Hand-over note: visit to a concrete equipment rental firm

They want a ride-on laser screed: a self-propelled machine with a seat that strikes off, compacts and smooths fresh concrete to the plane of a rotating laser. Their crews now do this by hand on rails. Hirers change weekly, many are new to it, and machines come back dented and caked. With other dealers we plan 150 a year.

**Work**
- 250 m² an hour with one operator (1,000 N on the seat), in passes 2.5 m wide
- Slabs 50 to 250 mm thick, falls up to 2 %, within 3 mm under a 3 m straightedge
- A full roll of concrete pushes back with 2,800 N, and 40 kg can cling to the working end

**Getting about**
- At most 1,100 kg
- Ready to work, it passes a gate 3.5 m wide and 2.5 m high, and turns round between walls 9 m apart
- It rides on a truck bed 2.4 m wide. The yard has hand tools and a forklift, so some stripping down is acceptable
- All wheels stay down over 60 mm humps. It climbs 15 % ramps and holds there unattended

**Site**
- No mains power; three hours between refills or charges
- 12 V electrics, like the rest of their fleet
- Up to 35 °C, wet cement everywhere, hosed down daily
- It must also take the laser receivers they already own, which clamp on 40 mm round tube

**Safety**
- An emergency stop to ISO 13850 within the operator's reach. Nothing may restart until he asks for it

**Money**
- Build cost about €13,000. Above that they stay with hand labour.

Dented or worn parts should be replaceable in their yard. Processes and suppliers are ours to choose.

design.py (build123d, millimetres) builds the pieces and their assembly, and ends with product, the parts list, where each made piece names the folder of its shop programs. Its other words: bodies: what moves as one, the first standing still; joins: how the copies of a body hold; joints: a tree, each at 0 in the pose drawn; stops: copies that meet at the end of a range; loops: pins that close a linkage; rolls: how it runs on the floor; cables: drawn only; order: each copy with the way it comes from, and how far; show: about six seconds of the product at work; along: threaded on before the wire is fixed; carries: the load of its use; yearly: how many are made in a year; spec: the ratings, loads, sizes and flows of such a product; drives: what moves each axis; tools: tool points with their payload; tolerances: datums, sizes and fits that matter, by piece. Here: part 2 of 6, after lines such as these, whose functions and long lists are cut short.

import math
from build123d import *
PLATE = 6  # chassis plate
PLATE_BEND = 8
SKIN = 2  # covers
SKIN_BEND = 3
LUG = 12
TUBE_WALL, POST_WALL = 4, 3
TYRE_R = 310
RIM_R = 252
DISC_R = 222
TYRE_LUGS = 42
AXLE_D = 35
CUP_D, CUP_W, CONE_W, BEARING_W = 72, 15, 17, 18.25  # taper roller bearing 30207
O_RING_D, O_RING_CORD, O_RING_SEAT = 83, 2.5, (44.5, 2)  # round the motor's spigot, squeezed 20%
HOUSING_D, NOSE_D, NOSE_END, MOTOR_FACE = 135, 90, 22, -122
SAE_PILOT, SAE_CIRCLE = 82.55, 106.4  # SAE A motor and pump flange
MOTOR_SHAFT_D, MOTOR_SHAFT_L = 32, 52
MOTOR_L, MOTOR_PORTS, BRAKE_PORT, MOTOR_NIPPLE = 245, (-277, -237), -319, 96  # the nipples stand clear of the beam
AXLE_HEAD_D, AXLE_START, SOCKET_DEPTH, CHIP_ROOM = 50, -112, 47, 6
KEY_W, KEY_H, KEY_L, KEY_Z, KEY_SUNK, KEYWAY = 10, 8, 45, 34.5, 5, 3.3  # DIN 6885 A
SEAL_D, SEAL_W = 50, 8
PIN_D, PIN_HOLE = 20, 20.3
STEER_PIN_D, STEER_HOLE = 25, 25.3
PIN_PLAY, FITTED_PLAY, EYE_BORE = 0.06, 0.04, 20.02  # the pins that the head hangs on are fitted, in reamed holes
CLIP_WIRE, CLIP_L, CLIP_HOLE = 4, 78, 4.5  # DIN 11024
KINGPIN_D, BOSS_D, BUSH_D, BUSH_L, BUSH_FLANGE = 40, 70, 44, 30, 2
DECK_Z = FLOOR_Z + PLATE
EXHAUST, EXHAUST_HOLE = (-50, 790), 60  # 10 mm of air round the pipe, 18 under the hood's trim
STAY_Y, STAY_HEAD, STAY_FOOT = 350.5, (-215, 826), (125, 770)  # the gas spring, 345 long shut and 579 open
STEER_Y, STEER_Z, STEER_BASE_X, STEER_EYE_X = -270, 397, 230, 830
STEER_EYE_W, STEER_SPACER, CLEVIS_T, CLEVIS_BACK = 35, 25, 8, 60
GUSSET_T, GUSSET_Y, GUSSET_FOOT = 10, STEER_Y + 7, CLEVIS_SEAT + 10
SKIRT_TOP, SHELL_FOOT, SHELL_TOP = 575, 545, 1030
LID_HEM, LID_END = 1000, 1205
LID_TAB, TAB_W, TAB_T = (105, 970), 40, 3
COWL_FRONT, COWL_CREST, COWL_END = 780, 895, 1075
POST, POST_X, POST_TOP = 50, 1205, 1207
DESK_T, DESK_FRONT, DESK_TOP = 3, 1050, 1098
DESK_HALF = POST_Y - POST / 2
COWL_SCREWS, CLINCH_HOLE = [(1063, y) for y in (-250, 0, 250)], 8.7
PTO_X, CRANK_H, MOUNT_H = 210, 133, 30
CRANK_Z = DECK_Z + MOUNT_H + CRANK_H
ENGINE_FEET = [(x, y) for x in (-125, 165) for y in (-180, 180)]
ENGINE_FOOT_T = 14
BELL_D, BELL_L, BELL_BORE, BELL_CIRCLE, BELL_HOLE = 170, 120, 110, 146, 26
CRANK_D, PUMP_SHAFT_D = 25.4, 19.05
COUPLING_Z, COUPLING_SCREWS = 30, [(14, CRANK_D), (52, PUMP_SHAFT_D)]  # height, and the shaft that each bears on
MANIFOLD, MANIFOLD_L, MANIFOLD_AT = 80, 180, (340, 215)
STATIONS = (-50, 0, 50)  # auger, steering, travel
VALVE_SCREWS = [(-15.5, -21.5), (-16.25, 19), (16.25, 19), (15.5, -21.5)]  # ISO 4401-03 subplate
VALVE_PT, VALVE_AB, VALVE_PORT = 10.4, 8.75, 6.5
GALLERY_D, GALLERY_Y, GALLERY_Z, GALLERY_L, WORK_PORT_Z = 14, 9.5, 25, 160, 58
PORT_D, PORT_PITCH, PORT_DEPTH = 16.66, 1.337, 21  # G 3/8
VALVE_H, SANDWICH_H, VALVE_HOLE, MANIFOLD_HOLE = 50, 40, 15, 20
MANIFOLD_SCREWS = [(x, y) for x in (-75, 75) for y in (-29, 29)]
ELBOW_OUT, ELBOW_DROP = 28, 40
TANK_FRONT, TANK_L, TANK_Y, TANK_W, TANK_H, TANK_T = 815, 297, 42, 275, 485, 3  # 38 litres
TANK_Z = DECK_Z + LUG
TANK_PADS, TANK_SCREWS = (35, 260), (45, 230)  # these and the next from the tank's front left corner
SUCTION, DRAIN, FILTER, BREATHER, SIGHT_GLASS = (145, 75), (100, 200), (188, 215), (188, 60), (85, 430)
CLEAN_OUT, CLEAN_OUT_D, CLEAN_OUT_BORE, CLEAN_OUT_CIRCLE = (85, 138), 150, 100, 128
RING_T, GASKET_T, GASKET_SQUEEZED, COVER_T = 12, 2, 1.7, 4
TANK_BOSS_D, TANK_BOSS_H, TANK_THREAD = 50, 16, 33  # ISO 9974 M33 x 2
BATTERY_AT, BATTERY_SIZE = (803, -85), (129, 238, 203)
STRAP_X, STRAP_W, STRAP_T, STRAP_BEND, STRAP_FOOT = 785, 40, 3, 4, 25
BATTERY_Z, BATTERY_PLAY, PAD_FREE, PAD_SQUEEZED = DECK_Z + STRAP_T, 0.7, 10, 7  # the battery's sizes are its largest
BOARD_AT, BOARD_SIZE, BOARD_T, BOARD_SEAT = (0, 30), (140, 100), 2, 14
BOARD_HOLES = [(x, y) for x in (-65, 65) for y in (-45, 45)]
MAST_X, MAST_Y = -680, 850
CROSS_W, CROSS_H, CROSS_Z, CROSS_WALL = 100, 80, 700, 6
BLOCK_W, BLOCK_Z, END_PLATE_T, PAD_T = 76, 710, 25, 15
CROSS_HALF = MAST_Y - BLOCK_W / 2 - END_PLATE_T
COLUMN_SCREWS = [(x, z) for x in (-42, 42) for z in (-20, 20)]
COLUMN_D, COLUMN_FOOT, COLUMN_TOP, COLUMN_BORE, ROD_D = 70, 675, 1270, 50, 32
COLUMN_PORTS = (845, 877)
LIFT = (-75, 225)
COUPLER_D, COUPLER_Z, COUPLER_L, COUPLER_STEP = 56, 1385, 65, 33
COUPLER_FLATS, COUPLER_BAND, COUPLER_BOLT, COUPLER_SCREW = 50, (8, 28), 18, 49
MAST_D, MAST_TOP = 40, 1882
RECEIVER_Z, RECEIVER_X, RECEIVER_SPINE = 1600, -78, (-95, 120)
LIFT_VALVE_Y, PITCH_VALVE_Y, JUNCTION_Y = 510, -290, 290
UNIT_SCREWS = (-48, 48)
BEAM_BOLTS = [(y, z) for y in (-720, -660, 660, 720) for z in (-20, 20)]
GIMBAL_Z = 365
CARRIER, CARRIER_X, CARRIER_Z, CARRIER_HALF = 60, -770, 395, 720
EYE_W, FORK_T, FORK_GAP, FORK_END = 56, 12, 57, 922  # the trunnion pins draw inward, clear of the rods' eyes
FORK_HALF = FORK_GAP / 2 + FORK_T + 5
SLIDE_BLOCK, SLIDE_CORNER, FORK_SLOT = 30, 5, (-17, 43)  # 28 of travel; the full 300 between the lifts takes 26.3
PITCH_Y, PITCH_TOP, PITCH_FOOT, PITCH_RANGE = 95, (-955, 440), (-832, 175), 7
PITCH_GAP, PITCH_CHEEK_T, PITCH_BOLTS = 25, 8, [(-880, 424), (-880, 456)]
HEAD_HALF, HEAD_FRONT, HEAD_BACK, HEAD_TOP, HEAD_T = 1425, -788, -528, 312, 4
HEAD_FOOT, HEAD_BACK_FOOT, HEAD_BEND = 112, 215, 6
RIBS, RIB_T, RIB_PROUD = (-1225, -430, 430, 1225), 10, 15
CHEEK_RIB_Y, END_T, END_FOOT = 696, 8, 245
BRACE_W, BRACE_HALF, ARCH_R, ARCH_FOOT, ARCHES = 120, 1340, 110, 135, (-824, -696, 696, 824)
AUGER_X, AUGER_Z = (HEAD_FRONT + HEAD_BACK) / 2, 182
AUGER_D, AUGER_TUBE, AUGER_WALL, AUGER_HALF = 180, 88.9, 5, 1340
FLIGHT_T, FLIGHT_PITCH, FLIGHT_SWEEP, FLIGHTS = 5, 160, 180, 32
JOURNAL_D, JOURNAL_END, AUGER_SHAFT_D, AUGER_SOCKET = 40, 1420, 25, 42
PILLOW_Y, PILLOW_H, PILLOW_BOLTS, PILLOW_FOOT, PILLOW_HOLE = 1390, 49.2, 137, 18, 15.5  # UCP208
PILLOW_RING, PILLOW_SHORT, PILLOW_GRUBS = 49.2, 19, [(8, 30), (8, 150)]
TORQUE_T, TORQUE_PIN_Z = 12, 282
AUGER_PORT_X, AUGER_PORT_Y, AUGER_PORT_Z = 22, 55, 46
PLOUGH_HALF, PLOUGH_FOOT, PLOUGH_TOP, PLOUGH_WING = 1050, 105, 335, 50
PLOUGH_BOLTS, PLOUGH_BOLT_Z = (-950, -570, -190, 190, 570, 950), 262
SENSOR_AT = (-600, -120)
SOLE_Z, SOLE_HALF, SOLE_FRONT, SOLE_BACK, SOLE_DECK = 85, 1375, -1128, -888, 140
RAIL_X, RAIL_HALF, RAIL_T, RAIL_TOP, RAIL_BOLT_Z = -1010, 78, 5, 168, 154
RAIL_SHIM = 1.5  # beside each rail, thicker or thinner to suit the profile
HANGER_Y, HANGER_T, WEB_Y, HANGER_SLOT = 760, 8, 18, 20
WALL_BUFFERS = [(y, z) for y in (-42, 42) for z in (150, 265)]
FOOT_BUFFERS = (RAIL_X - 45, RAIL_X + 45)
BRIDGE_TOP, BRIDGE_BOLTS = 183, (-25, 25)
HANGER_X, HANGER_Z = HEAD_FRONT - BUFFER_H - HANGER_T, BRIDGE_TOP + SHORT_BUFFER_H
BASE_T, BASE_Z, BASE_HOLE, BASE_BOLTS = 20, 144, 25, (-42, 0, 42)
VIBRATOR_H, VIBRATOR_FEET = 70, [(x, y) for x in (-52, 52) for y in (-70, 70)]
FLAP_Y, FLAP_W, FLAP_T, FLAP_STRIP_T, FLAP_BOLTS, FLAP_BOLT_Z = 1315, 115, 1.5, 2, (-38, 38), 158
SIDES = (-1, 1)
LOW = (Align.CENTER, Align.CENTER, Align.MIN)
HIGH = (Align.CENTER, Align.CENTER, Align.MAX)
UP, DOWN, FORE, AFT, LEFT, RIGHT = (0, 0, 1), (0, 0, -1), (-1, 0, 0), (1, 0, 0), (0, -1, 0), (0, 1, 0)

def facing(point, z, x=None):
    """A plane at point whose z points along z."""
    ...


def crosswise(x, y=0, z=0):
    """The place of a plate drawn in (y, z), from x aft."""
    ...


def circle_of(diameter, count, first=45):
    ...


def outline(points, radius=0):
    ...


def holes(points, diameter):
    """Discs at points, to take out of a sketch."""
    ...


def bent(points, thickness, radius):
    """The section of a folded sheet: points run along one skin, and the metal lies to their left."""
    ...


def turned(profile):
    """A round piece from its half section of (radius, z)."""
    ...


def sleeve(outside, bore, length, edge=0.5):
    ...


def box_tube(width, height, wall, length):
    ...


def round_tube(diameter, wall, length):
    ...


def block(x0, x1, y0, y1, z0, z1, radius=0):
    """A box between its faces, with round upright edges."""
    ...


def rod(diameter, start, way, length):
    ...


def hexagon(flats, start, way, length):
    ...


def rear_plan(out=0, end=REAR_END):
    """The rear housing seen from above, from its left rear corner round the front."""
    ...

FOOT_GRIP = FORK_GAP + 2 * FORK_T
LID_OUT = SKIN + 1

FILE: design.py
def make_lid_band():
    with BuildPart() as band:
        with BuildSketch():
            add(bent(rear_plan(LID_OUT, LID_END), SKIN, SKIN_BEND))
        extrude(amount=SHELL_TOP + SKIN - LID_HEM)
    return band.part


def make_lid_tab():
    with BuildPart() as tab:
        with BuildSketch():
            add(outline([(-TAB_W / 2, -15), (TAB_W / 2, -15), (TAB_W / 2, LID_HEM - LID_TAB[1]), (-TAB_W / 2, LID_HEM - LID_TAB[1])]))
            fillet(vertices().group_by(Axis.Y)[0], 15)
            Circle(3.5, mode=Mode.SUBTRACT)
        extrude(amount=TAB_T)
    return tab.part


def make_lid_deck():
    end, half = POST_X - POST / 2 - 2, DESK_HALF + 1
    with BuildPart() as deck:
        with BuildSketch():
            add(outline(rear_plan(LID_OUT, end) + [(end, half), (COWL_FRONT + 20, half), (COWL_FRONT + 20, -half), (end, -half)], SKIN_BEND))
        extrude(amount=SKIN)
    return deck.part


COWL_LINE = [(COWL_FRONT, SHELL_TOP + SKIN), (COWL_CREST, DESK_TOP), (COWL_END, DESK_TOP)]


def make_cowl():
    with BuildPart() as cowl:
        with BuildSketch(Plane.XZ):
            add(bent(COWL_LINE, SKIN, SKIN_BEND))
        extrude(amount=DESK_HALF + 1 + SKIN, both=True)
        add([rod(7, (x, y, DESK_TOP), UP, SKIN) for x, y in COWL_SCREWS], mode=Mode.SUBTRACT)
    return cowl.part


def make_cowl_cheek():
    with BuildPart() as cheek:
        with BuildSketch():
            add(outline(COWL_LINE + [(COWL_END, SHELL_TOP + SKIN)]))
            fillet([v for v in vertices() if v.X == COWL_CREST], SKIN_BEND)
            chamfer(vertices().sort_by(Axis.X)[0], 3)
        extrude(amount=SKIN)
    return cheek.part


# ======== Power pack and tanks ========

def make_bell_housing():
    r, bore, pilot, wall = BELL_D / 2, BELL_BORE / 2, SAE_PILOT / 2 + 0.025, 24
    with BuildPart() as bell:
        add(turned([(bore + 1, 0), (r - 1, 0), (r, 1), (r, BELL_L - 1), (r - 1, BELL_L), (pilot + 1, BELL_L), (pilot, BELL_L - 1), (pilot, BELL_L - wall - 6), (bore, BELL_L - wall - 6), (bore, 1)]))
        add([rod(11, (x, y, 0), UP, BELL_L) for x, y in circle_of(BELL_CIRCLE, 4)], mode=Mode.SUBTRACT)
        add([rod(10, (x, y, BELL_L), DOWN, BELL_HOLE) for x, y in circle_of(SAE_CIRCLE, 2, 0)], mode=Mode.SUBTRACT)
        add(rod(12, (0, 0, COUPLING_Z + COUPLING_SCREWS[1][0]), RIGHT, r), mode=Mode.SUBTRACT)  # a hex key reaches the coupling's screw here
    return bell.part


def manifold_drillings():
    """(mouth, way, diameter, depth) of each oil way. P enters at +x and T leaves at -x; A and B leave at the sides."""
    ways = []
    for s in SIDES:
        ways.append(((s * MANIFOLD_L / 2, s * GALLERY_Y, GALLERY_Z), (-s, 0, 0), GALLERY_D, GALLERY_L))
        for x in STATIONS:
            slant = Vector(0, s * GALLERY_Y, GALLERY_Z - MANIFOLD)
            ways.append(((x + s * VALVE_PT, 0, MANIFOLD), tuple(slant.normalized()), VALVE_PORT, slant.length))
            ways.append(((x, s * MANIFOLD / 2, WORK_PORT_Z), (0, -s, 0), 8, MANIFOLD / 2 - VALVE_AB + VALVE_PORT / 2))
            ways.append(((x, s * VALVE_AB, MANIFOLD), DOWN, VALVE_PORT, MANIFOLD - WORK_PORT_Z))
    return ways


def manifold_ports():
    return [(mouth, way) for mouth, way, d, _ in manifold_drillings() if d != VALVE_PORT]


def make_manifold():
    with BuildPart() as manifold:
        Box(MANIFOLD_L, MANIFOLD, MANIFOLD, align=LOW)
        add([rod(d, Vector(mouth) - Vector(way), way, depth + 1) for mouth, way, d, depth in manifold_drillings()], mode=Mode.SUBTRACT)
        add([rod(PORT_D, mouth, way, PORT_DEPTH - 4) for mouth, way in manifold_ports()], mode=Mode.SUBTRACT)
        add([rod(5, (station + x, y, MANIFOLD), DOWN, VALVE_HOLE) for station in STATIONS for x, y in VALVE_SCREWS], mode=Mode.SUBTRACT)
        add([rod(8, (x, y, 0), UP, MANIFOLD_HOLE) for x, y in MANIFOLD_SCREWS], mode=Mode.SUBTRACT)
    return manifold.part


TANK_FEET = [(TANK_FRONT + x, TANK_Y + y) for x in TANK_PADS for y in TANK_SCREWS]
STRAP_FEET = [(STRAP_X, BATTERY_AT[1] + s * (BATTERY_SIZE[1] / 2 + STRAP_FOOT)) for s in SIDES]


BOSS_HOLE = TANK_BOSS_D - 4.8


def tank_half(points, openings):
    with BuildPart() as half:
        with BuildSketch(Plane.YZ):
            add(bent(points, TANK_T, 4))
        extrude(amount=TANK_L)
        add(openings, mode=Mode.SUBTRACT)
    return half.part


def make_tank_bottom():
    return tank_half([(0, TANK_H - TANK_T), (0, 0), (TANK_W - TANK_T, 0)], [rod(BOSS_HOLE, (x, y, 0), UP, TANK_T) for x, y in (SUCTION, DRAIN)])


def make_tank_top():
    openings = [rod(d, (*p, TANK_H), DOWN, TANK_T) for p, d in ((FILTER, BOSS_HOLE), (BREATHER, BOSS_HOLE), (CLEAN_OUT, CLEAN_OUT_BORE))]
    return tank_half([(TANK_W, 0), (TANK_W, TANK_H), (0, TANK_H)], openings + [rod(BOSS_HOLE, (SIGHT_GLASS[0], TANK_W, SIGHT_GLASS[1]), LEFT, TANK_T)])


def make_tank_end():
    with BuildPart() as end:
        with BuildSketch():
            RectangleRounded(TANK_W + 8, TANK_H + 8, 8)
        extrude(amount=TANK_T)
    return end.part


def make_tank_pad():  # the tank is bolted from under the floor
    with BuildPart() as pad:
        with BuildSketch():
            with Locations((0, TANK_W / 2)):
                RectangleRounded(40, TANK_W - 36, 5)
            add(holes([(0, y) for y in TANK_SCREWS], 8), mode=Mode.SUBTRACT)
        extrude(amount=TANK_Z - DECK_Z)
    return pad.part


def make_tank_boss():
    r, bore = TANK_BOSS_D / 2, TANK_THREAD / 2
    return turned([(bore, -TANK_T), (r - 2.5, -TANK_T), (r - 2.5, 0), (r, 0), (r, TANK_BOSS_H - 1), (r - 1, TANK_BOSS_H), (bore, TANK_BOSS_H)])


def clean_out_disc(thickness, bore, screw_hole):
    with BuildPart() as disc:
        with BuildSketch():
            Circle(CLEAN_OUT_D / 2)
            if bore:
                Circle(bore / 2, mode=Mode.SUBTRACT)
            add(holes(circle_of(CLEAN_OUT_CIRCLE, 6, 0), screw_hole), mode=Mode.SUBTRACT)
        extrude(amount=thickness)
    return disc.part


def make_cleanout_ring():
    return clean_out_disc(RING_T, CLEAN_OUT_BORE, 6)


def make_cleanout_cover():
    return clean_out_disc(COVER_T, 0, 7)


def make_battery_tray():
    half = BATTERY_SIZE[0] / 2 + BATTERY_PLAY + STRAP_T
    with BuildPart() as tray:
        with BuildSketch(Plane.XZ):
            add(bent([(-half, 28), (-half, 0), (half, 0), (half, 28)], STRAP_T, 3))
        extrude(amount=100, both=True)
    return tray.part


STRAP_HALF, STRAP_TOP = BATTERY_SIZE[1] / 2 + BATTERY_PLAY, BATTERY_Z - DECK_Z + BATTERY_SIZE[2] + PAD_SQUEEZED
STRAP_TOE = STRAP_HALF + STRAP_FOOT + 14


def make_battery_strap():
    with BuildPart() as strap:
        with BuildSketch(Plane.YZ):
            add(bent([(-STRAP_TOE, 0), (-STRAP_HALF, 0), (-STRAP_HALF, STRAP_TOP), (STRAP_HALF, STRAP_TOP), (STRAP_HALF, 0), (STRAP_TOE, 0)], STRAP_T, STRAP_BEND))
        extrude(amount=STRAP_W / 2, both=True)
        add([rod(10, (0, y - BATTERY_AT[1], 0), UP, STRAP_T) for _, y in STRAP_FEET], mode=Mode.SUBTRACT)
    return strap.part


def make_power_board():
    with BuildPart() as board:
        with BuildSketch():
            Rectangle(*BOARD_SIZE)
            add(holes(BOARD_HOLES, 3.2), mode=Mode.SUBTRACT)
        extrude(amount=BOARD_T)
    return board.part


# ======== Crossbeam and masts ========

UNIT_FEET = [(MAST_X, station + y) for station in (-LIFT_VALVE_Y, PITCH_VALVE_Y, 0, JUNCTION_Y, LIFT_VALVE_Y) for y in UNIT_SCREWS]


def make_crossbeam():
    """Its length lies along z, its top is +y and its front -x."""
    with BuildPart() as beam:
        with Locations((0, 0, -CROSS_HALF)):
            add(box_tube(CROSS_W, CROSS_H, CROSS_WALL, 2 * CROSS_HALF))
        add([rod(6, (x - MAST_X, CROSS_H / 2, -y), LEFT, 2 * CROSS_WALL) for x, y in UNIT_FEET], mode=Mode.SUBTRACT)
        add([rod(8, (-CROSS_W / 2, z, -y), AFT, CROSS_WALL) for y, z in BEAM_BOLTS], mode=Mode.SUBTRACT)
    return beam.part


def make_column_plate():
    with BuildPart() as plate:
        with BuildSketch():
            with Locations((0, (CROSS_Z - BLOCK_Z) / 2)):
                RectangleRounded(CROSS_W + 16, CROSS_H + 20, 6)
            add(holes(COLUMN_SCREWS, 12), mode=Mode.SUBTRACT)
        extrude(amount=END_PLATE_T)
    return plate.part


def make_mast():
    return round_tube(MAST_D, POST_WALL, MAST_TOP - COUPLER_Z - COUPLER_STEP)


def round_coupler():
    r, low, high = COUPLER_D / 2, ROD_D / 2 + 0.05, MAST_D / 2 + 0.3
    return turned([(low + 1, 0), (r - 1.5, 0), (r, 1.5), (r, COUPLER_L - 1.5), (r - 1.5, COUPLER_L), (high + 1, COUPLER_L), (high, COUPLER_L - 1), (high, COUPLER_STEP), (low, COUPLER_STEP), (low, 1)])


def make_mast_coupler():
    r = COUPLER_D / 2
    with BuildPart() as coupler:
        add(round_coupler())
        with BuildSketch(Plane.XY.offset(COUPLER_BAND[0])):
            Circle(COUPLER_D)
            Rectangle(COUPLER_FLATS, COUPLER_FLATS, mode=Mode.SUBTRACT)
        extrude(amount=COUPLER_BAND[1] - COUPLER_BAND[0], mode=Mode.SUBTRACT)
        add([rod(8, (0, 0, COUPLER_SCREW), AFT, r), rod(8.5, (-r, 0, COUPLER_BOLT), AFT, COUPLER_D)], mode=Mode.SUBTRACT)
    return coupler.part


# ======== Carrier beam ========

def make_carrier_beam():
    return box_tube(CARRIER, CARRIER, TUBE_WALL, 2 * CARRIER_HALF)


def make_carrier_end():
    x, z, half = CARRIER_X - MAST_X, CARRIER_Z - GIMBAL_Z, CARRIER / 2 + 5
    with BuildPart() as end:
        with BuildSketch():
            add(outline([(x - half, z - half), (x + 30, z - half), (-FORK_HALF, -33), (FORK_HALF, -33), (FORK_HALF, 35), (-FORK_HALF, 35), (x + half, z + half), (x - half, z + half)], 3))
        extrude(amount=LUG)
    return end.part


def fork_plate(slot=None):
    """Its origin is the rod's pin, and +x points outward."""
    with BuildPart() as plate:
        with BuildSketch():
            add(outline([(x - MAST_Y, z) for x, z in ((CARRIER_HALF + LUG, -28), (FORK_END, -28), (FORK_END, 28), (CARRIER_HALF + LUG, 28))]))
            if slot:
                with Locations((sum(slot) / 2, 0)):
                    RectangleRounded(slot[1] - slot[0], SLIDE_BLOCK, SLIDE_CORNER, mode=Mode.SUBTRACT)
            else:
                Circle(PIN_D / 2, mode=Mode.SUBTRACT)
        extrude(amount=FORK_T)
    return plate.part


def make_fork_plate():
    return fork_plate()


def make_slotted_fork_plate():  # lets the head take a cross slope without bending the rods
    return fork_plate(FORK_SLOT)


def make_slide_block():
    with BuildPart() as slide:
        with BuildSketch():
            RectangleRounded(SLIDE_BLOCK, SLIDE_BLOCK - FITTED_PLAY, SLIDE_CORNER)
            Circle(PIN_D / 2, mode=Mode.SUBTRACT)
        extrude(amount=(FOOT_GRIP - EYE_W) / 2)
    return slide.part


def make_trunnion_plate():
    with BuildPart() as plate:
        with BuildSketch():
            RectangleRounded(2 * FORK_HALF, 66, 6)
            Circle(PIN_D / 2, mode=Mode.SUBTRACT)
        extrude(amount=LUG)
    return plate.part


def make_pitch_lug():
    half = CARRIER / 2
    with BuildPart() as lug:
        with BuildSketch():
            add(outline([(-900, 408), (-850, 408), (CARRIER_X - half - 20, CARRIER_Z - half + 4), (CARRIER_X - half, CARRIER_Z - half + 4), (CARRIER_X - half, CARRIER_Z + half),
                         (CARRIER_X + half - 4, CARRIER_Z + half), (CARRIER_X + half - 4, 445), (-795, 472), (-900, 472)]))
            add(holes(PITCH_BOLTS, 13.5), mode=Mode.SUBTRACT)
        extrude(amount=PITCH_GAP)
    return lug.part


def make_pitch_cheek():
    x, z = PITCH_TOP
    with BuildPart() as cheek:
        with BuildSketch():
            add(outline([(x - 28, z - 28), (-850, 408), (-850, 472), (x - 28, z + 28)]))
            fillet(vertices().group_by(Axis.X)[0], 24)
            add(holes(PITCH_BOLTS, 13.5), mode=Mode.SUBTRACT)
            add(holes([PITCH_TOP], PIN_D), mode=Mode.SUBTRACT)
        extrude(amount=PITCH_CHEEK_T)
    return cheek.part


# ======== Head ========

PILLOW_STUDS = [(AUGER_X + x * PILLOW_BOLTS / 2, s * PILLOW_Y) for s in SIDES for x in SIDES]
WALL_STUDS = [(s * HANGER_Y + y, z) for s in SIDES for y, z in WALL_BUFFERS]
SENSOR_FEET = [(SENSOR_AT[0], SENSOR_AT[1] + y) for y in UNIT_SCREWS]


def make_head_beam():
    with BuildPart() as beam:
        with BuildSketch(Plane.XZ):
            add(bent([(HEAD_BACK, HEAD_BACK_FOOT), (HEAD_BACK, HEAD_TOP), (HEAD_FRONT, HEAD_TOP), (HEAD_FRONT, HEAD_FOOT)], HEAD_T, HEAD_BEND))
        extrude(amount=HEAD_HALF, both=True)
        add([rod(PILLOW_HOLE, (x, y, HEAD_TOP), DOWN, HEAD_T) for x, y in PILLOW_STUDS], mode=Mode.SUBTRACT)
        add([rod(4, (x, y, HEAD_TOP), DOWN, HEAD_T) for x, y in SENSOR_FEET], mode=Mode.SUBTRACT)
        add([rod(9, (HEAD_FRONT, y, z), AFT, HEAD_T) for y, z in WALL_STUDS], mode=Mode.SUBTRACT)
        add([rod(14.9, (HEAD_BACK, y, PLOUGH_BOLT_Z), FORE, HEAD_T) for y in PLOUGH_BOLTS], mode=Mode.SUBTRACT)
    return beam.part


def make_head_rib():
    with BuildPart() as rib:
        with BuildSketch():
            add(bent([(HEAD_FRONT, HEAD_FOOT), (HEAD_FRONT, HEAD_TOP), (HEAD_BACK - 4, HEAD_TOP)], RIB_PROUD, HEAD_BEND + HEAD_T))
            fillet([v for v in vertices() if v.X < HEAD_FRONT - 1 and v.Y < HEAD_FOOT + 1 or v.X > HEAD_BACK - 5 and v.Y > HEAD_TOP + 1], 10)
        extrude(amount=RIB_T)
    return rib.part


BRACE_CORNER, BRACE_LEG = (HEAD_BACK - HEAD_T, HEAD_TOP - HEAD_T), BRACE_W / math.sqrt(2)


def make_head_brace():  # closes the beam's rear corner to a tube, which takes the twist and backs the plough
    with BuildPart() as brace:
        with BuildSketch():
            Rectangle(BRACE_W, 2 * BRACE_HALF)
        extrude(amount=HEAD_T)
    return brace.part


def make_brace_cap():
    (x, z), leg = BRACE_CORNER, BRACE_LEG + 4
    with BuildPart() as cap:
        with BuildSketch():
            add(outline([(x, z - leg), (x, z), (x - leg, z)]))
            fillet([v for v in vertices() if (v.X, v.Y) == (x, z)], HEAD_BEND + 1)
        extrude(amount=HEAD_T)
    return cap.part


def make_head_gusset():  # an arch over the auger, from the plate's hanger to the brace
    front, top = HEAD_FRONT + HEAD_T, HEAD_TOP - HEAD_T
    brace = BRACE_CORNER[0] - BRACE_LEG - HEAD_T * math.sqrt(2)
    with BuildPart() as arch:
        with BuildSketch():
            add(outline([(front, ARCH_FOOT), (front, top - 8), (front + 8, top), (brace, top), (brace + 26, top - 26), (AUGER_X, AUGER_Z), (AUGER_X, ARCH_FOOT)]))
            add(holes([(AUGER_X, AUGER_Z)], 2 * ARCH_R), mode=Mode.SUBTRACT)
        extrude(amount=GUSSET_T)
    return arch.part


def make_head_end():
    with BuildPart() as end:
        with BuildSketch():
            add(outline([(HEAD_FRONT + HEAD_T, END_FOOT), (HEAD_BACK - HEAD_T, END_FOOT), (HEAD_BACK - HEAD_T, HEAD_TOP - HEAD_T), (HEAD_FRONT + HEAD_T, HEAD_TOP - HEAD_T)]))
            fillet(vertices().group_by(Axis.Y)[-1], HEAD_BEND + 1)
            add(holes([(AUGER_X, TORQUE_PIN_Z)], PIN_HOLE), mode=Mode.SUBTRACT)
        extrude(amount=END_T)
    return end.part


def make_end_wing():
    with BuildPart() as wing:
        with BuildSketch():
            add(outline([(-965, HEAD_FOOT), (HEAD_FRONT + 40, HEAD_FOOT), (HEAD_FRONT + 40, 280), (-965, 300)], 4))
        extrude(amount=HEAD_T)
    return wing.part


def make_head_cheek():
    front, back, top = HEAD_FRONT - MAST_X, HEAD_BACK - MAST_X - 4, HEAD_TOP - GIMBAL_Z
    with BuildPart() as cheek:
        with BuildSketch():
            add(outline([(front, top), (back, top), (back, -8), (50, -8), (50, 33), (-44, 33), (-44, -8), (front, -8)], 3))
            Circle(PIN_D / 2, mode=Mode.SUBTRACT)
        extrude(amount=LUG)
    return cheek.part


def make_top_rib():
    with BuildPart() as rib:
        with BuildSketch():
            Rectangle(HEAD_BACK - HEAD_FRONT - 12, 28, align=(Align.CENTER, Align.MIN))
            fillet(vertices().group_by(Axis.Y)[-1], 3)
        extrude(amount=LUG)
    return rib.part


def make_wall_lug():  # runs up the wall and over the top to the brace, as a rib
    reach, tail, top, proud = HEAD_FRONT - PITCH_FOOT[0], HEAD_BACK - HEAD_T - HEAD_BEND - PITCH_FOOT[0], HEAD_TOP - PITCH_FOOT[1], 35
    with BuildPart() as lug:
        with BuildSketch():
            add(outline([(-26, -24), (reach, -45), (reach, top), (tail, top), (tail, top + 10), (reach + 20, top + proud), (reach - proud, top + proud), (reach - proud, 45), (-26, 24)]))
            fillet([v for v in vertices() if v.X < 0 or v.X < reach and v.Y > top], 20)
            Circle(PIN_D / 2, mode=Mode.SUBTRACT)
        extrude(amount=PITCH_CHEEK_T)
    return lug.part


def make_plough():
    tip = HEAD_BACK + PLOUGH_WING
    with BuildPart() as plough:
        with BuildSketch(Plane.XY.offset(PLOUGH_FOOT)):
            add(bent([(tip, PLOUGH_HALF + PLOUGH_WING), (HEAD_BACK, PLOUGH_HALF), (HEAD_BACK, -PLOUGH_HALF), (tip, -PLOUGH_HALF - PLOUGH_WING)], PLATE, 14))
        extrude(amount=PLOUGH_TOP - PLOUGH_FOOT)
        with BuildSketch(Plane.YZ.offset(HEAD_BACK)):
            with Locations([(y, PLOUGH_BOLT_Z) for y in PLOUGH_BOLTS]):
                SlotCenterToCenter(12, 13.5, rotation=90)  # the edge is set 14 to 26 over the plate's sole
        extrude(amount=PLATE, mode=Mode.SUBTRACT)
    return plough.part


def make_pillow_spacer():
    return sleeve(34, PILLOW_HOLE, HEAD_TOP - HEAD_T - AUGER_Z - PILLOW_H)


def make_auger_tube():
    return round_tube(AUGER_TUBE, AUGER_WALL, 2 * AUGER_HALF)


FLIGHT_RISE = FLIGHT_PITCH * FLIGHT_SWEEP / 360


def flight_depth(radius):
    """The flight's thickness along the axis at that radius."""
    return FLIGHT_T * math.hypot(1, FLIGHT_PITCH / (2 * math.pi * radius))


def helicoid(section, sweep_deg=FLIGHT_SWEEP):
    with BuildPart() as screw:
        with BuildLine() as path:
            Helix(FLIGHT_PITCH, FLIGHT_PITCH * sweep_deg / 360, AUGER_D / 2)
        with BuildSketch(Plane.XZ):
            add(outline(section))
        sweep(path=path.line, is_frenet=True)
    return screw.part


def make_flight():
    inner, outer = AUGER_TUBE / 2 + 0.05, AUGER_D / 2
    return helicoid([(inner, -flight_depth(inner) / 2), (outer, -flight_depth(outer) / 2), (outer, flight_depth(outer) / 2), (inner, flight_depth(inner) / 2)], FLIGHT_SWEEP - 0.2)


def stub_profile():
    """From the plug inside the tube out to the journal's end; z = 0 is the tube's end."""
    plug, tube, r = AUGER_TUBE / 2 - AUGER_WALL - 0.1, AUGER_TUBE / 2, JOURNAL_D / 2 - 0.01
    shoulder, end = PILLOW_Y + PILLOW_SHORT - PILLOW_RING - AUGER_HALF, JOURNAL_END - AUGER_HALF
    return [(0, -30), (plug - 1, -30), (plug, -29), (plug, 0), (tube, 0), (tube, 8), (25, 8), (25, shoulder), (r, shoulder), (r, end - 1), (r - 1, end)], end


def make_idle_stub():
    profile, end = stub_profile()
    return turned(profile + [(0, end)])


def make_drive_stub():
    (profile, end), r = stub_profile(), AUGER_SHAFT_D / 2
    with BuildPart() as stub:
        add(turned(profile + [(r + 1, end), (r, end - 1), (r, end - AUGER_SOCKET), (0, end - AUGER_SOCKET)]))
        add(block(0, r + KEYWAY, -4, 4, end - AUGER_SOCKET + CHIP_ROOM, end), mode=Mode.SUBTRACT)
    return stub.part


def make_torque_plate():
    top = HEAD_TOP - AUGER_Z
    with BuildPart() as plate:
        with BuildSketch():
            Circle(56)
            SlotOverall(SAE_CIRCLE + 38, 44)
            add(outline([(-38, 0), (38, 0), (38, top), (-38, top)], 4))
            Circle(SAE_PILOT / 2 + 0.2, mode=Mode.SUBTRACT)
            add(holes(circle_of(SAE_CIRCLE, 2, 0), 12), mode=Mode.SUBTRACT)
            add(holes([(0, TORQUE_PIN_Z - AUGER_Z)], PIN_HOLE), mode=Mode.SUBTRACT)
        extrude(amount=TORQUE_T)
    return plate.part


# ======== Vibrating plate ========

RAIL_FRONT, RAIL_BACK = RAIL_X - RAIL_HALF, RAIL_X + RAIL_HALF
SOLE_NOSE = [(-935, SOLE_Z), (-915, SOLE_Z + 8), (-898, SOLE_Z + 26), (SOLE_BACK, SOLE_DECK)]
SOLE_LINE = [(RAIL_FRONT, SOLE_DECK), (SOLE_FRONT, 120), (SOLE_FRONT, SOLE_Z), *SOLE_NOSE]
BRIDGE_STATIONS = [s * HANGER_Y + y for s in SIDES for y in BRIDGE_BOLTS]
FLAP_STATIONS = [s * FLAP_Y + y for s in SIDES for y in FLAP_BOLTS]
RAIL_HOLES = [(9, y) for y in BRIDGE_STATIONS] + [(11, y) for y in BASE_BOLTS]


def sole_section():
    """An aluminium profile of two chambers, with two rails on its back."""
    rails = [(x, z) for x0 in (RAIL_BACK, RAIL_FRONT + RAIL_T) for x, z in ((x0, SOLE_DECK), (x0, RAIL_TOP), (x0 - RAIL_T, RAIL_TOP), (x0 - RAIL_T, SOLE_DECK))]
    low, high = SOLE_Z + 5, SOLE_DECK - 4
    chambers = [[(SOLE_FRONT + 4, low), (RAIL_X - 2, low), (RAIL_X - 2, high), (RAIL_FRONT + 1, high), (SOLE_FRONT + 4, 117)],
                [(RAIL_X + 2, low), (-936, low), (-918, low + 7), (-902, low + 24), (SOLE_BACK - 6, high), (RAIL_X + 2, high)]]
    return SOLE_LINE + rails[:-1], chambers


def make_sole():
    skin, chambers = sole_section()
    with BuildPart() as sole:
        with BuildSketch():
            add(outline(skin))
            for chamber in chambers:
                add(outline(chamber), mode=Mode.SUBTRACT)
        extrude(amount=SOLE_HALF, both=True)
        add([rod(d, (RAIL_FRONT, RAIL_BOLT_Z, y), AFT, 2 * RAIL_HALF) for d, y in RAIL_HOLES], mode=Mode.SUBTRACT)
        add([rod(9, (RAIL_FRONT, FLAP_BOLT_Z, y), AFT, RAIL_T) for y in FLAP_STATIONS], mode=Mode.SUBTRACT)
    return sole.part


def make_sole_cap():
    with BuildPart() as cap:
        with BuildSketch():
            add(outline(SOLE_LINE))
        extrude(amount=4)
    return cap.part


def make_bridge():
    half, foot = RAIL_HALF + RAIL_SHIM + PLATE, SOLE_DECK + 2
    with BuildPart() as bridge:
        with BuildSketch(Plane.XZ):
            add(bent([(half, foot), (half, BRIDGE_TOP), (-half, BRIDGE_TOP), (-half, foot)], PLATE, PLATE_BEND))
        extrude(amount=45, both=True)
        add([rod(9, (x - RAIL_X, 0, BRIDGE_TOP), DOWN, PLATE) for x in FOOT_BUFFERS], mode=Mode.SUBTRACT)
        add([rod(9, (-half, y, RAIL_BOLT_Z), AFT, 2 * half) for y in BRIDGE_BOLTS], mode=Mode.SUBTRACT)
    return bridge.part


def rail_shim(height, bolts, hole):
    with BuildPart() as shim:
        with BuildSketch():
            Rectangle(2 * max(bolts) + 40, height)
            add(holes([(y, 0) for y in bolts], hole), mode=Mode.SUBTRACT)
        extrude(amount=RAIL_SHIM)
    return shim.part


def make_bridge_shim():
    return rail_shim(24, BRIDGE_BOLTS, 9)


def make_base_shim():
    return rail_shim(BASE_T, BASE_BOLTS, 11)


def make_hanger_back():
    with BuildPart() as back:
        with BuildSketch():
            add(outline([(-62, 125), (62, 125), (62, 290), (-62, 290)], 16))
            with Locations(WALL_BUFFERS):
                SlotCenterToCenter(HANGER_SLOT, 9, rotation=90, mode=Mode.SUBTRACT)  # the plate is set to its height as it hangs
        extrude(amount=HANGER_T)
    return back.part


HANGER_TIP, HANGER_HEEL = FOOT_BUFFERS[0] - 40, FOOT_BUFFERS[1] + 28


def make_hanger_web():
    seat = HANGER_Z + HANGER_T
    with BuildPart() as web:
        with BuildSketch():
            with BuildLine():
                Polyline((HANGER_X, 140), (HANGER_X, 290), (HANGER_X - 15, 290), (HANGER_TIP + 6, seat + 12), (HANGER_TIP + 6, seat), (HANGER_HEEL + 5, seat))
                RadiusArc((HANGER_HEEL + 5, seat), (HANGER_X - 8, 140), 130)
                Line((HANGER_X - 8, 140), (HANGER_X, 140))
            make_face()
        extrude(amount=PLATE, dir=UP)
    return web.part


def make_hanger_foot():
    with BuildPart() as foot:
        with BuildSketch():
            add(outline([(HANGER_TIP, -28), (HANGER_HEEL, -28), (HANGER_HEEL, 28), (HANGER_TIP, 28)], 5))
            add(holes([(x, 0) for x in FOOT_BUFFERS], 9), mode=Mode.SUBTRACT)
        extrude(amount=HANGER_T)
    return foot.part


BASE_HALF = RAIL_HALF - RAIL_T - RAIL_SHIM


def make_vibrator_base():
    with BuildPart() as base:
        Box(2 * BASE_HALF, 175, BASE_T, align=LOW)
        add([rod(10, (x, y, 0), UP, BASE_T) for x, y in VIBRATOR_FEET], mode=Mode.SUBTRACT)
        add([rod(10, (s * BASE_HALF, y, RAIL_BOLT_Z - BASE_Z), (-s, 0, 0), BASE_HOLE) for s in SIDES for y in BASE_BOLTS], mode=Mode.SUBTRACT)
    return base.part


def make_flap_strip():
    with BuildPart() as strip:
        with BuildSketch():
            RectangleRounded(FLAP_W, 20, 3)
            add(holes([(y, 0) for y in FLAP_BOLTS], 9), mode=Mode.SUBTRACT)
        extrude(amount=FLAP_STRIP_T)
    return strip.part


# ======== Standard parts ========

FLATS = {6: 10, 8: 13, 10: 16, 12: 18, 14: 21, 16: 24}


def hex_bolt(d, length):  # ISO 4017
    head = {6: 4, 8: 5.3, 10: 6.4, 12: 7.5, 14: 8.8, 16: 10}[d]
    with BuildPart() as bolt:
        add([hexagon(FLATS[d], (0, 0, 0), UP, head), rod(d, (0, 0, 0), DOWN, length)])
    return bolt.part


def cap_screw(d, length):  # ISO 4762
    head, key = {3: (5.5, 2.5), 4: (7, 3), 5: (8.5, 4), 6: (10, 5), 8: (13, 6), 10: (16, 8), 12: (18, 10)}[d]
    with BuildPart() as screw:
        add([rod(head, (0, 0, 0), UP, d), rod(d, (0, 0, 0), DOWN, length)])
        add(hexagon(key, (0, 0, d), DOWN, 0.55 * d), mode=Mode.SUBTRACT)
    return screw.part


def set_screw(d, length):  # ISO 4026
    with BuildPart() as screw:
        add(turned([(0, -length), (d / 2 - 0.6, -length), (d / 2, 0.6 - length), (d / 2, 0), (0, 0)]))
        add(hexagon(d / 2, (0, 0, 0), DOWN, 0.39 * length), mode=Mode.SUBTRACT)
    return screw.part


def button_screw(d, length):  # ISO 7380
    r, h, key = {4: (3.8, 2.2, 2.5), 6: (5.25, 3.3, 4)}[d]
    with BuildPart() as screw:
        add(turned([(0, -length), (d / 2, -length), (d / 2, 0), (r, 0), (r, 0.18 * h), (0.84 * r, 0.6 * h), (0.46 * r, h), (0, h)]))
        add(hexagon(key, (0, 0, h), DOWN, 0.6 * h), mode=Mode.SUBTRACT)
    return screw.part


def lock_nut(d):  # ISO 7040
    body, height = {8: (6.8, 9.2), 10: (8.4, 11.4), 12: (10.8, 14.4), 14: (12.8, 17)}[d]
    with BuildPart() as nut:
        add([hexagon(FLATS[d], (0, 0, 0), UP, body), rod(0.9 * FLATS[d], (0, 0, 0), UP, height)])
        add(rod(d, (0, 0, 0), UP, height), mode=Mode.SUBTRACT)
    return nut.part


def washer(bore, outside, thickness):
    return round_tube(outside, (outside - bore) / 2, thickness)


def plain_nut(d, flats, height):
    with BuildPart() as nut:
        add(hexagon(flats, (0, 0, 0), UP, height))
        add(rod(d, (0, 0, 0), UP, height), mode=Mode.SUBTRACT)
    return nut.part


def panel_nut(d):
    return plain_nut(d, d + 6, 5)


def make_clinch_nut():  # M6
    return turned([(3, -0.9), (CLINCH_HOLE / 2, -0.9), (CLINCH_HOLE / 2, 0), (5.5, 0), (5.5, 4), (3, 4)])


STUD_L = 150


def make_valve_stud():
    return turned([(0, -STUD_L), (2, -STUD_L), (2.5, 0.5 - STUD_L), (2.5, -0.5), (2, 0), (0, 0)])


def make_weld_nut():  # DIN 929, M12
    with BuildPart() as nut:
        add([hexagon(19, (0, 0, 0), UP, 10), rod(14.8, (0, 0, 0), DOWN, 0.8)])
        add(rod(12, (0, 0, -1), UP, 11), mode=Mode.SUBTRACT)
    return nut.part


def make_gland():  # M16
    with BuildPart() as gland:
        add([turned([(0, -8), (8, -8), (8, 0), (7.6, 0), (7.6, 5.5), (10.6, 5.5), (10.6, 19), (7.6, 25), (0, 25)]), hexagon(19, (0, 0, 0), UP, 3.5)])
        add(rod(10.2, (0, 0, -8), UP, 33), mode=Mode.SUBTRACT)
    return gland.part


def make_o_ring():
    with BuildPart() as ring:
        Torus((O_RING_D + O_RING_CORD) / 2, O_RING_CORD / 2)
    return ring.part


def make_grease_nipple():  # DIN 71412 A, M6
    deep, flats, body, bead, head = 5.5, 7, 3, 3.25, 7.5
    with BuildPart() as fitting:
        Cylinder(3, deep, align=HIGH)
        chamfer(fitting.edges().group_by(Axis.Z)[0], 0.6)
        with BuildSketch():
            RegularPolygon(flats / 2, 6, major_radius=False, rotation=30)
        extrude(amount=body)
        with BuildSketch(Plane((0, 0, body), x_dir=AFT, z_dir=LEFT)):
            Polygon((0, 0), (3, 0), (2.45, 1.4), (2.45, 2.8), (bead, 3.8), (bead, 4.9), (1.6, head), (0, head), align=None)
        revolve(axis=Axis.Z)
        with Locations((0, 0, body + head)):
            Cylinder(1, 1, mode=Mode.SUBTRACT)
            with Locations((0, 0, -0.9)):
                Sphere(0.9)  # the ball that closes it
        with Locations((0, 0, -deep)):
            Cylinder(1.25, deep + body, align=LOW, mode=Mode.SUBTRACT)
    return fitting.part


def make_r_clip():
    grip, loop, bend, y = (PIN_D + CLIP_WIRE) / 2 + 0.05, 2.4 * CLIP_WIRE, 2 * CLIP_WIRE, 3.2 * CLIP_WIRE
    x = math.sqrt((grip + bend) ** 2 - y ** 2)
    back = -x - math.sqrt((bend + loop) ** 2 - (y - loop) ** 2)
    f, g, tip = loop / (loop + bend), grip / (grip + bend), CLIP_L + back - loop - CLIP_WIRE / 2
    with BuildPart() as clip:
        with BuildLine() as wire:
            Line((tip, 0), (back, 0))
            a = TangentArc((back, 0), (back + f * (-x - back), loop + f * (y - loop)), tangent=(-1, 0))
            b = TangentArc(a @ 1, (-g * x, g * y), tangent=a % 1)
            c = TangentArc(b @ 1, (g * x, g * y), tangent=b % 1)
            TangentArc(c @ 1, (x + 0.77 * bend, y - 0.64 * bend), tangent=c % 1)
        with BuildSketch(Plane((tip, 0, 0), z_dir=FORE)):
            Circle(CLIP_WIRE / 2)
        sweep(path=wire.line)
    return clip.part

def shoulder_screw(d, length):  # ISO 7379
    thread_d, thread_l, head_d, head_h = {8: (6, 11, 13, 5.5), 10: (8, 13, 16, 7)}[d]
    with BuildPart() as screw:
        add([rod(thread_d, (0, 0, 0), DOWN, thread_l), rod(d, (0, 0, 0), UP, length), rod(head_d, (0, 0, length), UP, head_h)])
        add(hexagon(d / 2, (0, 0, length + head_h), DOWN, 0.4 * d), mode=Mode.SUBTRACT)
    return screw.part


def make_key():
    with BuildPart() as key:
        with BuildSketch():
            SlotOverall(KEY_L, KEY_W)
        extrude(amount=KEY_H)
    return key.part


def make_bush():
    bore, seat = KINGPIN_D / 2 + 0.03, BUSH_D / 2 + 0.02  # pressed in, it closes to 40.02
    return turned([(bore, BUSH_FLANGE - BUSH_L), (seat - 0.6, BUSH_FLANGE - BUSH_L), (seat, BUSH_FLANGE - BUSH_L + 1.2), (seat, 0), (26, 0), (26, BUSH_FLANGE), (bore, BUSH_FLANGE)])


RACE = (28.95, 32.65)  # the cup's raceway, at its back and at its mouth


def make_bearing_cup():
    return turned([(RACE[0], 0), (CUP_D / 2 - 1.5, 0), (CUP_D / 2, 1.5), (CUP_D / 2, CUP_W), (RACE[1], CUP_W)])


def make_bearing_cone():
    race = lambda z: (RACE[0] - 0.05 + (RACE[1] - RACE[0]) * z / CUP_W, z)
    bore, front = AXLE_D / 2, BEARING_W - CONE_W
    return turned([(bore, front), (22.5, front), (22.5, 3), race(3), race(CUP_W), (26.5, CUP_W + 0.5), (26.5, BEARING_W), (bore + 1.5, BEARING_W), (bore, BEARING_W - 1.5)])


def make_hub_seal():
    lip, r = SEAL_D / 2, CUP_D / 2
    return turned([(lip, 1), (lip + 3, 1), (lip + 4, SEAL_W - 2), (r - 3, SEAL_W - 2), (r - 3, 0), (r, 0), (r, SEAL_W), (lip, SEAL_W)])


def grommet(hole, wall=PLATE):
    r, bore = hole / 2, hole / 2 - 4
    return turned([(bore + 2, -4), (r + 4, -4), (r + 4, 0), (r, 0), (r, wall), (r + 4, wall), (r + 4, wall + 4), (bore + 2, wall + 4), (bore, wall + 2), (bore, -2)])


def buffer(diameter, height, thread, studs):
    """A rubber buffer with its bonded studs, below and above."""
    with BuildPart() as mount:
        Cylinder(diameter / 2, height, align=LOW)
        add([rod(thread, (0, 0, 0), DOWN, studs[0])] + [rod(thread, (0, 0, height), UP, top) for top in studs[1:]])
    return mount.part


# ======== Bought units ========

RIM_BED = [(RIM_R, 27), (241, 25), (241, 15), (DISC_R + 4, 7)]


def both_sides(half):
    return half + [(r, -z) for r, z in reversed(half)]


def make_rim():
    inside = [(DISC_R, 9), (236, 17), (237, 26), (241, 30), (RIM_R - 2, 31), (RIM_R, 30)]
    return turned(both_sides(inside + RIM_BED))


def make_tyre():
    with BuildPart() as tyre:
        add(turned(both_sides(RIM_BED[::-1] + [(RIM_R, 32), (263, 37), (278, 38), (290, 33), (298, 20), (TYRE_R - 9, 7)])))
        for low, high, top, stagger in ((-9, 9, TYRE_R, 0), (13, 26, TYRE_R - 3, 0.5), (-26, -13, TYRE_R - 3, 0.5), (28, 40, TYRE_R - 12, 0), (-40, -28, TYRE_R - 12, 0)):
            with BuildSketch(Plane.XY.offset(low)):
                with PolarLocations(top - 8, TYRE_LUGS, 360 / TYRE_LUGS * stagger):
                    Rectangle(15.5, 22)
            extrude(amount=high - low)
    return tyre.part


COLLAR = (12, -40, 26)  # a unit's own bearing: how much wider than the shaft, where, how long


def collar(diameter, play=0):
    return rod(diameter + COLLAR[0] + 2 * play, (0, 0, COLLAR[1] - play), UP, COLLAR[2] + 2 * play)


def keyed_shaft(diameter, start, end, key_w, key_rise, key_span):
    """A unit's shaft along z with the key that it is sold with."""
    with BuildPart() as shaft:
        add([rod(diameter - 0.02, (0, 0, start), UP, end - start), collar(diameter), block(0, diameter / 2 + key_rise, -key_w / 2, key_w / 2, *key_span)])
    return shaft.part


def nipple(start, way, length=22, flats=20):
    """A hose adaptor on a bought unit."""
    return hexagon(flats, start, way, length - 10).fuse(rod(0.75 * flats, start, way, length))


def make_wheel_motor():
    """The flange's face is z = 0, and the shaft points to +z; the brake is the rear part."""
    with BuildPart() as motor:
        add([block(-54, 54, -54, 54, -14, 0, 14), rod(SAE_PILOT, (0, 0, 0), UP, 6), rod(104, (0, 0, -14), DOWN, 160), rod(100, (0, 0, 0), DOWN, MOTOR_L - 12), rod(96, (0, 0, 0), DOWN, MOTOR_L)])
        add([rod(24, (x, y, -14), DOWN, MOTOR_L) for x, y in circle_of(SAE_CIRCLE, 4)] + [rod(13.5, (x, y, 0), DOWN, 14) for x, y in circle_of(SAE_CIRCLE, 4)], mode=Mode.SUBTRACT)
        add([nipple((46, 0, z - MOTOR_FACE), AFT, MOTOR_NIPPLE - 46, flats) for z, flats in zip((*MOTOR_PORTS, BRAKE_PORT), (20, 20, 14))])
        add([rod(MOTOR_SHAFT_D + 0.1, (0, 0, 6), DOWN, 86), collar(MOTOR_SHAFT_D, 0.05)], mode=Mode.SUBTRACT)
    return motor.part


def make_wheel_motor_shaft():
    return keyed_shaft(MOTOR_SHAFT_D, -79.9, MOTOR_SHAFT_L, KEY_W, 3, (14, MOTOR_SHAFT_L - 3))


def make_auger_motor():
    """The flange's face is z = 0, the shaft points to +z and the ports to +y."""
    with BuildPart() as motor:
        with BuildSketch():
            Circle(48)
            SlotOverall(SAE_CIRCLE + 28, 34)
        extrude(amount=-13)
        add([rod(SAE_PILOT, (0, 0, 0), UP, 6), rod(82, (0, 0, -13), DOWN, 87), rod(88, (0, 0, -100), DOWN, 22), rod(92, (0, 0, -122), DOWN, 52),
             block(-40, 40, 0, AUGER_PORT_Z, -AUGER_PORT_Y - 22, -AUGER_PORT_Y + 22)])
        add([hexagon(14, (x, y, -174), DOWN, 7) for x, y in circle_of(68, 7, 90)])
        add([rod(13.5, (x, y, 0), DOWN, 13) for x, y in circle_of(SAE_CIRCLE, 2, 0)], mode=Mode.SUBTRACT)
        add([rod(20.96, (s * AUGER_PORT_X, AUGER_PORT_Z, -AUGER_PORT_Y), LEFT, 16) for s in SIDES] + [rod(AUGER_SHAFT_D + 0.1, (0, 0, 6), DOWN, 76), collar(AUGER_SHAFT_D, 0.05)], mode=Mode.SUBTRACT)  # G 1/2
    return motor.part


def make_auger_motor_shaft():
    return keyed_shaft(AUGER_SHAFT_D, -69.9, 54, 8, 3, (18, 50))


def make_hose_end():
    with BuildPart() as end:
        add([rod(20.96, (0, 0, 0), DOWN, 13), hexagon(27, (0, 0, 0), UP, 9), rod(20, (0, 0, 0), UP, 40), hexagon(25, (0, 0, 14), UP, 17), rod(25, (0, 0, 37), UP, 40)])
        add(rod(11, (0, 0, -13), UP, 90), mode=Mode.SUBTRACT)
    return end.part


def make_elbow():
    with BuildPart() as elbow:
        add([rod(PORT_D, (0, 0, 0), DOWN, 12), hexagon(22, (0, 0, 0), UP, 9), block(-11, 11, -10, 10, 9, ELBOW_OUT + 11), rod(19, (0, 0, ELBOW_OUT), AFT, ELBOW_DROP)])
        add([rod(9, (0, 0, -12), UP, ELBOW_OUT + 17), rod(8, (0, 0, ELBOW_OUT), AFT, ELBOW_DROP)], mode=Mode.SUBTRACT)
    return elbow.part


def ram_barrel(bore, rod_d, pin, eye, eye_w, tube, room, ports):
    """A welded cylinder along +x from its base pin; tube and room are its reach outside and inside."""
    with BuildPart() as barrel:
        add([rod(pin + 26, (0, 0, -eye_w / 2), UP, eye_w), block(0, tube[0] + 1, -17, 17, -eye_w / 2, eye_w / 2), rod(bore + 14, (tube[0], 0, 0), AFT, tube[1] - tube[0])])
        add([nipple((x, side * (bore / 2 + 4), 0), (0, side, 0), 26) for x, side in ports])
        add([rod(eye, (0, 0, -eye_w), UP, 2 * eye_w), rod(bore, (room[0], 0, 0), AFT, room[1] - room[0]), rod(rod_d + 0.1, (room[0], 0, 0), AFT, tube[1])], mode=Mode.SUBTRACT)
    return barrel.part


def ram_rod(bore, rod_d, pin, eye, eye_w, piston, span):
    with BuildPart() as ram:
        add([rod(bore - 0.1, (piston[0], 0, 0), AFT, piston[1] - piston[0]), rod(rod_d, (piston[0], 0, 0), AFT, span - piston[0]), rod(pin + 24, (span, 0, -eye_w / 2), UP, eye_w)])
        add(rod(eye, (span, 0, -eye_w), UP, 2 * eye_w), mode=Mode.SUBTRACT)
    return ram.part


STEER_PORTS, PITCH_PORTS = (60, 345), (85, 170)
PITCH_SPAN = math.dist(PITCH_TOP, PITCH_FOOT)
PITCH_WAY = ((PITCH_FOOT[0] - PITCH_TOP[0]) / PITCH_SPAN, 0, (PITCH_FOOT[1] - PITCH_TOP[1]) / PITCH_SPAN)


def make_steering_barrel():
    return ram_barrel(50, 30, STEER_PIN_D, STEER_PIN_D + 0.1, STEER_EYE_W, (32, 412), (40, 360), [(x, 1) for x in STEER_PORTS])


def make_steering_rod():
    return ram_rod(50, 30, STEER_PIN_D, STEER_PIN_D + 0.1, STEER_EYE_W, (200, 235), STEER_EYE_X - STEER_BASE_X)


def make_pitch_barrel():
    return ram_barrel(40, 22, PIN_D, EYE_BORE, PITCH_GAP - 1, (65, 220), (73, 180), [(x, -1) for x in PITCH_PORTS])


def make_pitch_rod():
    return ram_rod(40, 22, PIN_D, EYE_BORE, PITCH_GAP - 1, (111, 141), PITCH_SPAN)


STAY_SPAN = math.dist(STAY_HEAD, STAY_FOOT)
STAY_WAY = ((STAY_FOOT[0] - STAY_HEAD[0]) / STAY_SPAN, 0, (STAY_FOOT[1] - STAY_HEAD[1]) / STAY_SPAN)


def stay_eye(x, toward):
    with BuildPart() as eye:
        add([rod(16, (x, 0, -5), UP, 10), block(*sorted((x, x + 17 * toward)), -6.4, 6.4, -5, 5), rod(14.4, (x + 17 * toward, 0, 0), (toward, 0, 0), 3)])
        add(rod(8.1, (x, 0, -5), UP, 10), mode=Mode.SUBTRACT)
    return eye.part


def make_stay_tube():
    with BuildPart() as tube:
        add([stay_eye(0, 1), rod(18, (20, 0, 0), AFT, 292)])
        add(rod(8.2, (26, 0, 0), AFT, 286), mode=Mode.SUBTRACT)
    return tube.part


def make_stay_rod():
    with BuildPart() as ram:
        add([stay_eye(STAY_SPAN, -1), rod(8, (STAY_SPAN - 20, 0, 0), FORE, 287)])
    return ram.part


PISTON = (860, 900)


def make_column():
    """A through-rod cylinder with its mounting block; the ports look to +y."""
    with BuildPart() as column:
        add([rod(COLUMN_D, (0, 0, COLUMN_FOOT), UP, COLUMN_TOP - COLUMN_FOOT), block(-55, 55, -BLOCK_W / 2, BLOCK_W / 2, BLOCK_Z - 35, BLOCK_Z + 35, 3)])
        add([nipple((0, COLUMN_D / 2 - 3, z), RIGHT, 30) for z in COLUMN_PORTS])
        add([rod(13.5, (x, -BLOCK_W / 2, BLOCK_Z + z), RIGHT, BLOCK_W) for x, z in COLUMN_SCREWS], mode=Mode.SUBTRACT)
        add([rod(ROD_D + 0.1, (0, 0, COLUMN_FOOT), UP, COLUMN_TOP), rod(COLUMN_BORE, (0, 0, PISTON[0] + LIFT[0]), UP, PISTON[1] - PISTON[0] + LIFT[1] - LIFT[0])], mode=Mode.SUBTRACT)
    return column.part


def make_column_rod():
    with BuildPart() as ram:
        add([rod(ROD_D, (0, 0, GIMBAL_Z), UP, COUPLER_Z + COUPLER_STEP - GIMBAL_Z), rod(COLUMN_BORE - 0.1, (0, 0, PISTON[0]), UP, PISTON[1] - PISTON[0]), rod(44, (-EYE_W / 2, 0, GIMBAL_Z), AFT, EYE_W)])
        add([rod(d, (-EYE_W, 0, z), AFT, 2 * EYE_W) for d, z in ((EYE_BORE, GIMBAL_Z), (8.2, COUPLER_Z + COUPLER_BOLT))], mode=Mode.SUBTRACT)
    return ram.part


def make_mast_plug():
    return turned([(0, -14), (MAST_D / 2 - 3.5, -14), (MAST_D / 2 - 2.7, -11), (MAST_D / 2 - 2.7, 0), (MAST_D / 2, 0), (MAST_D / 2, 3), (MAST_D / 2 - 3, 5), (0, 5)])


WINDOW_SPAN = (-88, 100)


def receiver_core():
    return block(RECEIVER_X - 35, RECEIVER_X + 35, -39, 39, *WINDOW_SPAN, 16)


def make_receiver():
    """Its origin lies on the mast's axis, level with the knob."""
    x, (low, high) = RECEIVER_X, WINDOW_SPAN
    with BuildPart() as case:
        add([block(x - 39, x + 39, -43, 43, low - 14, low, 20), block(x - 39, x + 39, -43, 43, high, high + 12, 20), block(x - 35, x + 35, -38, 38, low - 42, high + 38, 18),
             block(x - 37, x + 37, -27, 27, low, high), block(x - 12, x + 12, -41, 41, low, high), block(x + 30, -8, -20, 20, *RECEIVER_SPINE)])
        add([block(-20, 56, 0, 34, -22, 22, 8), block(34, 56, -16, 20, -22, 22, 4), block(21, 34, -16, 20, -44, 52, 3)])  # the clamp's bow and jaw
        add([receiver_core(), rod(MAST_D + 0.1, (0, 0, -150), UP, 300), rod(10, (0, 0, 0), AFT, 60), rod(16, (x, 0, low - 42), UP, 12)], mode=Mode.SUBTRACT)
    return case.part


def make_receiver_window():
    with BuildPart() as window:
        add(receiver_core())
    return window.part


def make_receiver_knob():
    """Its pad bears on the mast at z = 0."""
    with BuildPart() as knob:
        with BuildSketch(Plane.XY.offset(56)):
            Circle(27)
            with PolarLocations(31, 5):
                Circle(13, mode=Mode.SUBTRACT)
        extrude(amount=12)
        add([rod(10, (0, 0, 0), UP, 56), rod(20, (0, 0, 44), UP, 30)])
    return knob.part


def make_receiver_plug():
    return turned([(0, 10), (8, 10), (8, 0), (12, 0), (12, -16), (9, -16), (9, -22), (11.5, -22), (11.5, -36), (8, -38), (8, -52), (0, -52)])


def make_engine():
    """Its origin is the middle of the power take-off face."""
    foot = -CRANK_H + ENGINE_FOOT_T
    with BuildPart() as engine:
        add([block(-250, -10, -125, 125, foot, 90, 25), block(-360, -20, -200, 200, -CRANK_H, foot, 20), rod(BELL_D, (0, 0, 0), FORE, 12), rod(BELL_BORE - 0.1, (0, 0, 0), AFT, 4),
             rod(70, (-245, 150, -40), AFT, 150), rod(68, (-130, -120, -40), LEFT, 75)])  # with starter and oil filter
        for s in SIDES:
            barrel = facing((-140 + 18 * s, 0, 0), (0, s, 1))
            add([rod(100, barrel.origin, barrel.z_dir, 215)] + [rod(132, barrel.origin + barrel.z_dir * h, barrel.z_dir, 5) for h in range(135, 215, 14)])
            add(barrel * block(-55, 55, -55, 55, 212, 255, 15))
        add([rod(11, (x - PTO_X, y, -CRANK_H), UP, ENGINE_FOOT_T) for x, y in ENGINE_FEET] + [rod(10, (0, y, z), FORE, 26) for y, z in circle_of(BELL_CIRCLE, 4)], mode=Mode.SUBTRACT)
        add([rod(40.1, (4, 0, 0), FORE, 224), crosswise(0) * collar(40, 0.05)], mode=Mode.SUBTRACT)
    return engine.part


def make_engine_shroud():
    with BuildPart() as shroud:
        add([Solid.make_cone(160, 125, 140, Plane((-250, 0, 0), z_dir=FORE)), block(-305, -250, -190, 190, 60, 235, 20), block(-300, -80, -85, 85, 215, 298, 30)])
        add(block(-400, 0, -200, 200, -200, -CRANK_H + ENGINE_FOOT_T), mode=Mode.SUBTRACT)
        add([rod(2 * r, (-390, 0, 0), AFT, 8).cut(rod(2 * r - 20, (-390, 0, 0), AFT, 8)) for r in (45, 65, 85, 105)], mode=Mode.SUBTRACT)  # fan grille
    return shroud.part


SILENCER_Y, SILENCER_OUT, TAIL_THREAD = -292, -356, 33


def make_silencer():
    x, z = EXHAUST[0] - PTO_X, EXHAUST[1] - CRANK_Z
    with BuildPart() as silencer:
        add([rod(108, (-410, SILENCER_Y, z), AFT, 300), rod(44, (x, SILENCER_Y, z), LEFT, SILENCER_Y - SILENCER_OUT), rod(36, (-158, SILENCER_Y, z), RIGHT, 120)])
        add([rod(TAIL_THREAD, (x, SILENCER_OUT, z), RIGHT, 24), facing((-158, 0, 0), (0, -1, 1)) * block(-60, 60, -60, 60, 150, 255)], mode=Mode.SUBTRACT)
    return silencer.part


def make_tail_pipe():
    return turned([(13, -18), (TAIL_THREAD / 2, -18), (TAIL_THREAD / 2, 0), (20, 0), (20, 44), (18, 48), (18, 66), (13, 66)])


def make_crankshaft():
    with BuildPart() as crank:
        add([keyed_shaft(CRANK_D, 0, 65, 6.35, 1.9, (32, 62)), rod(40, (0, 0, 4), DOWN, 223.9), collar(40)])
    return crank.part


def make_coupling():
    with BuildPart() as coupling:
        add(turned([(CRANK_D / 2, 0), (32, 0), (32, 28), (29, 28), (29, 46), (32, 46), (32, 74), (PUMP_SHAFT_D / 2, 74), (PUMP_SHAFT_D / 2, 40), (CRANK_D / 2, 40)]))
        add([block(0, CRANK_D / 2 + 2.2, -3.175, 3.175, 0, 38), block(0, PUMP_SHAFT_D / 2 + 1.7, -2.38, 2.38, 40, 74)], mode=Mode.SUBTRACT)
        add([rod(6, (0, 0, z), RIGHT, 32) for z, _ in COUPLING_SCREWS], mode=Mode.SUBTRACT)
    return coupling.part


PUMP_L, SUCTION_PORT, PUMP_PORTS = 186, 90, (62, 114, 152)  # auger, levelling, travel and steering
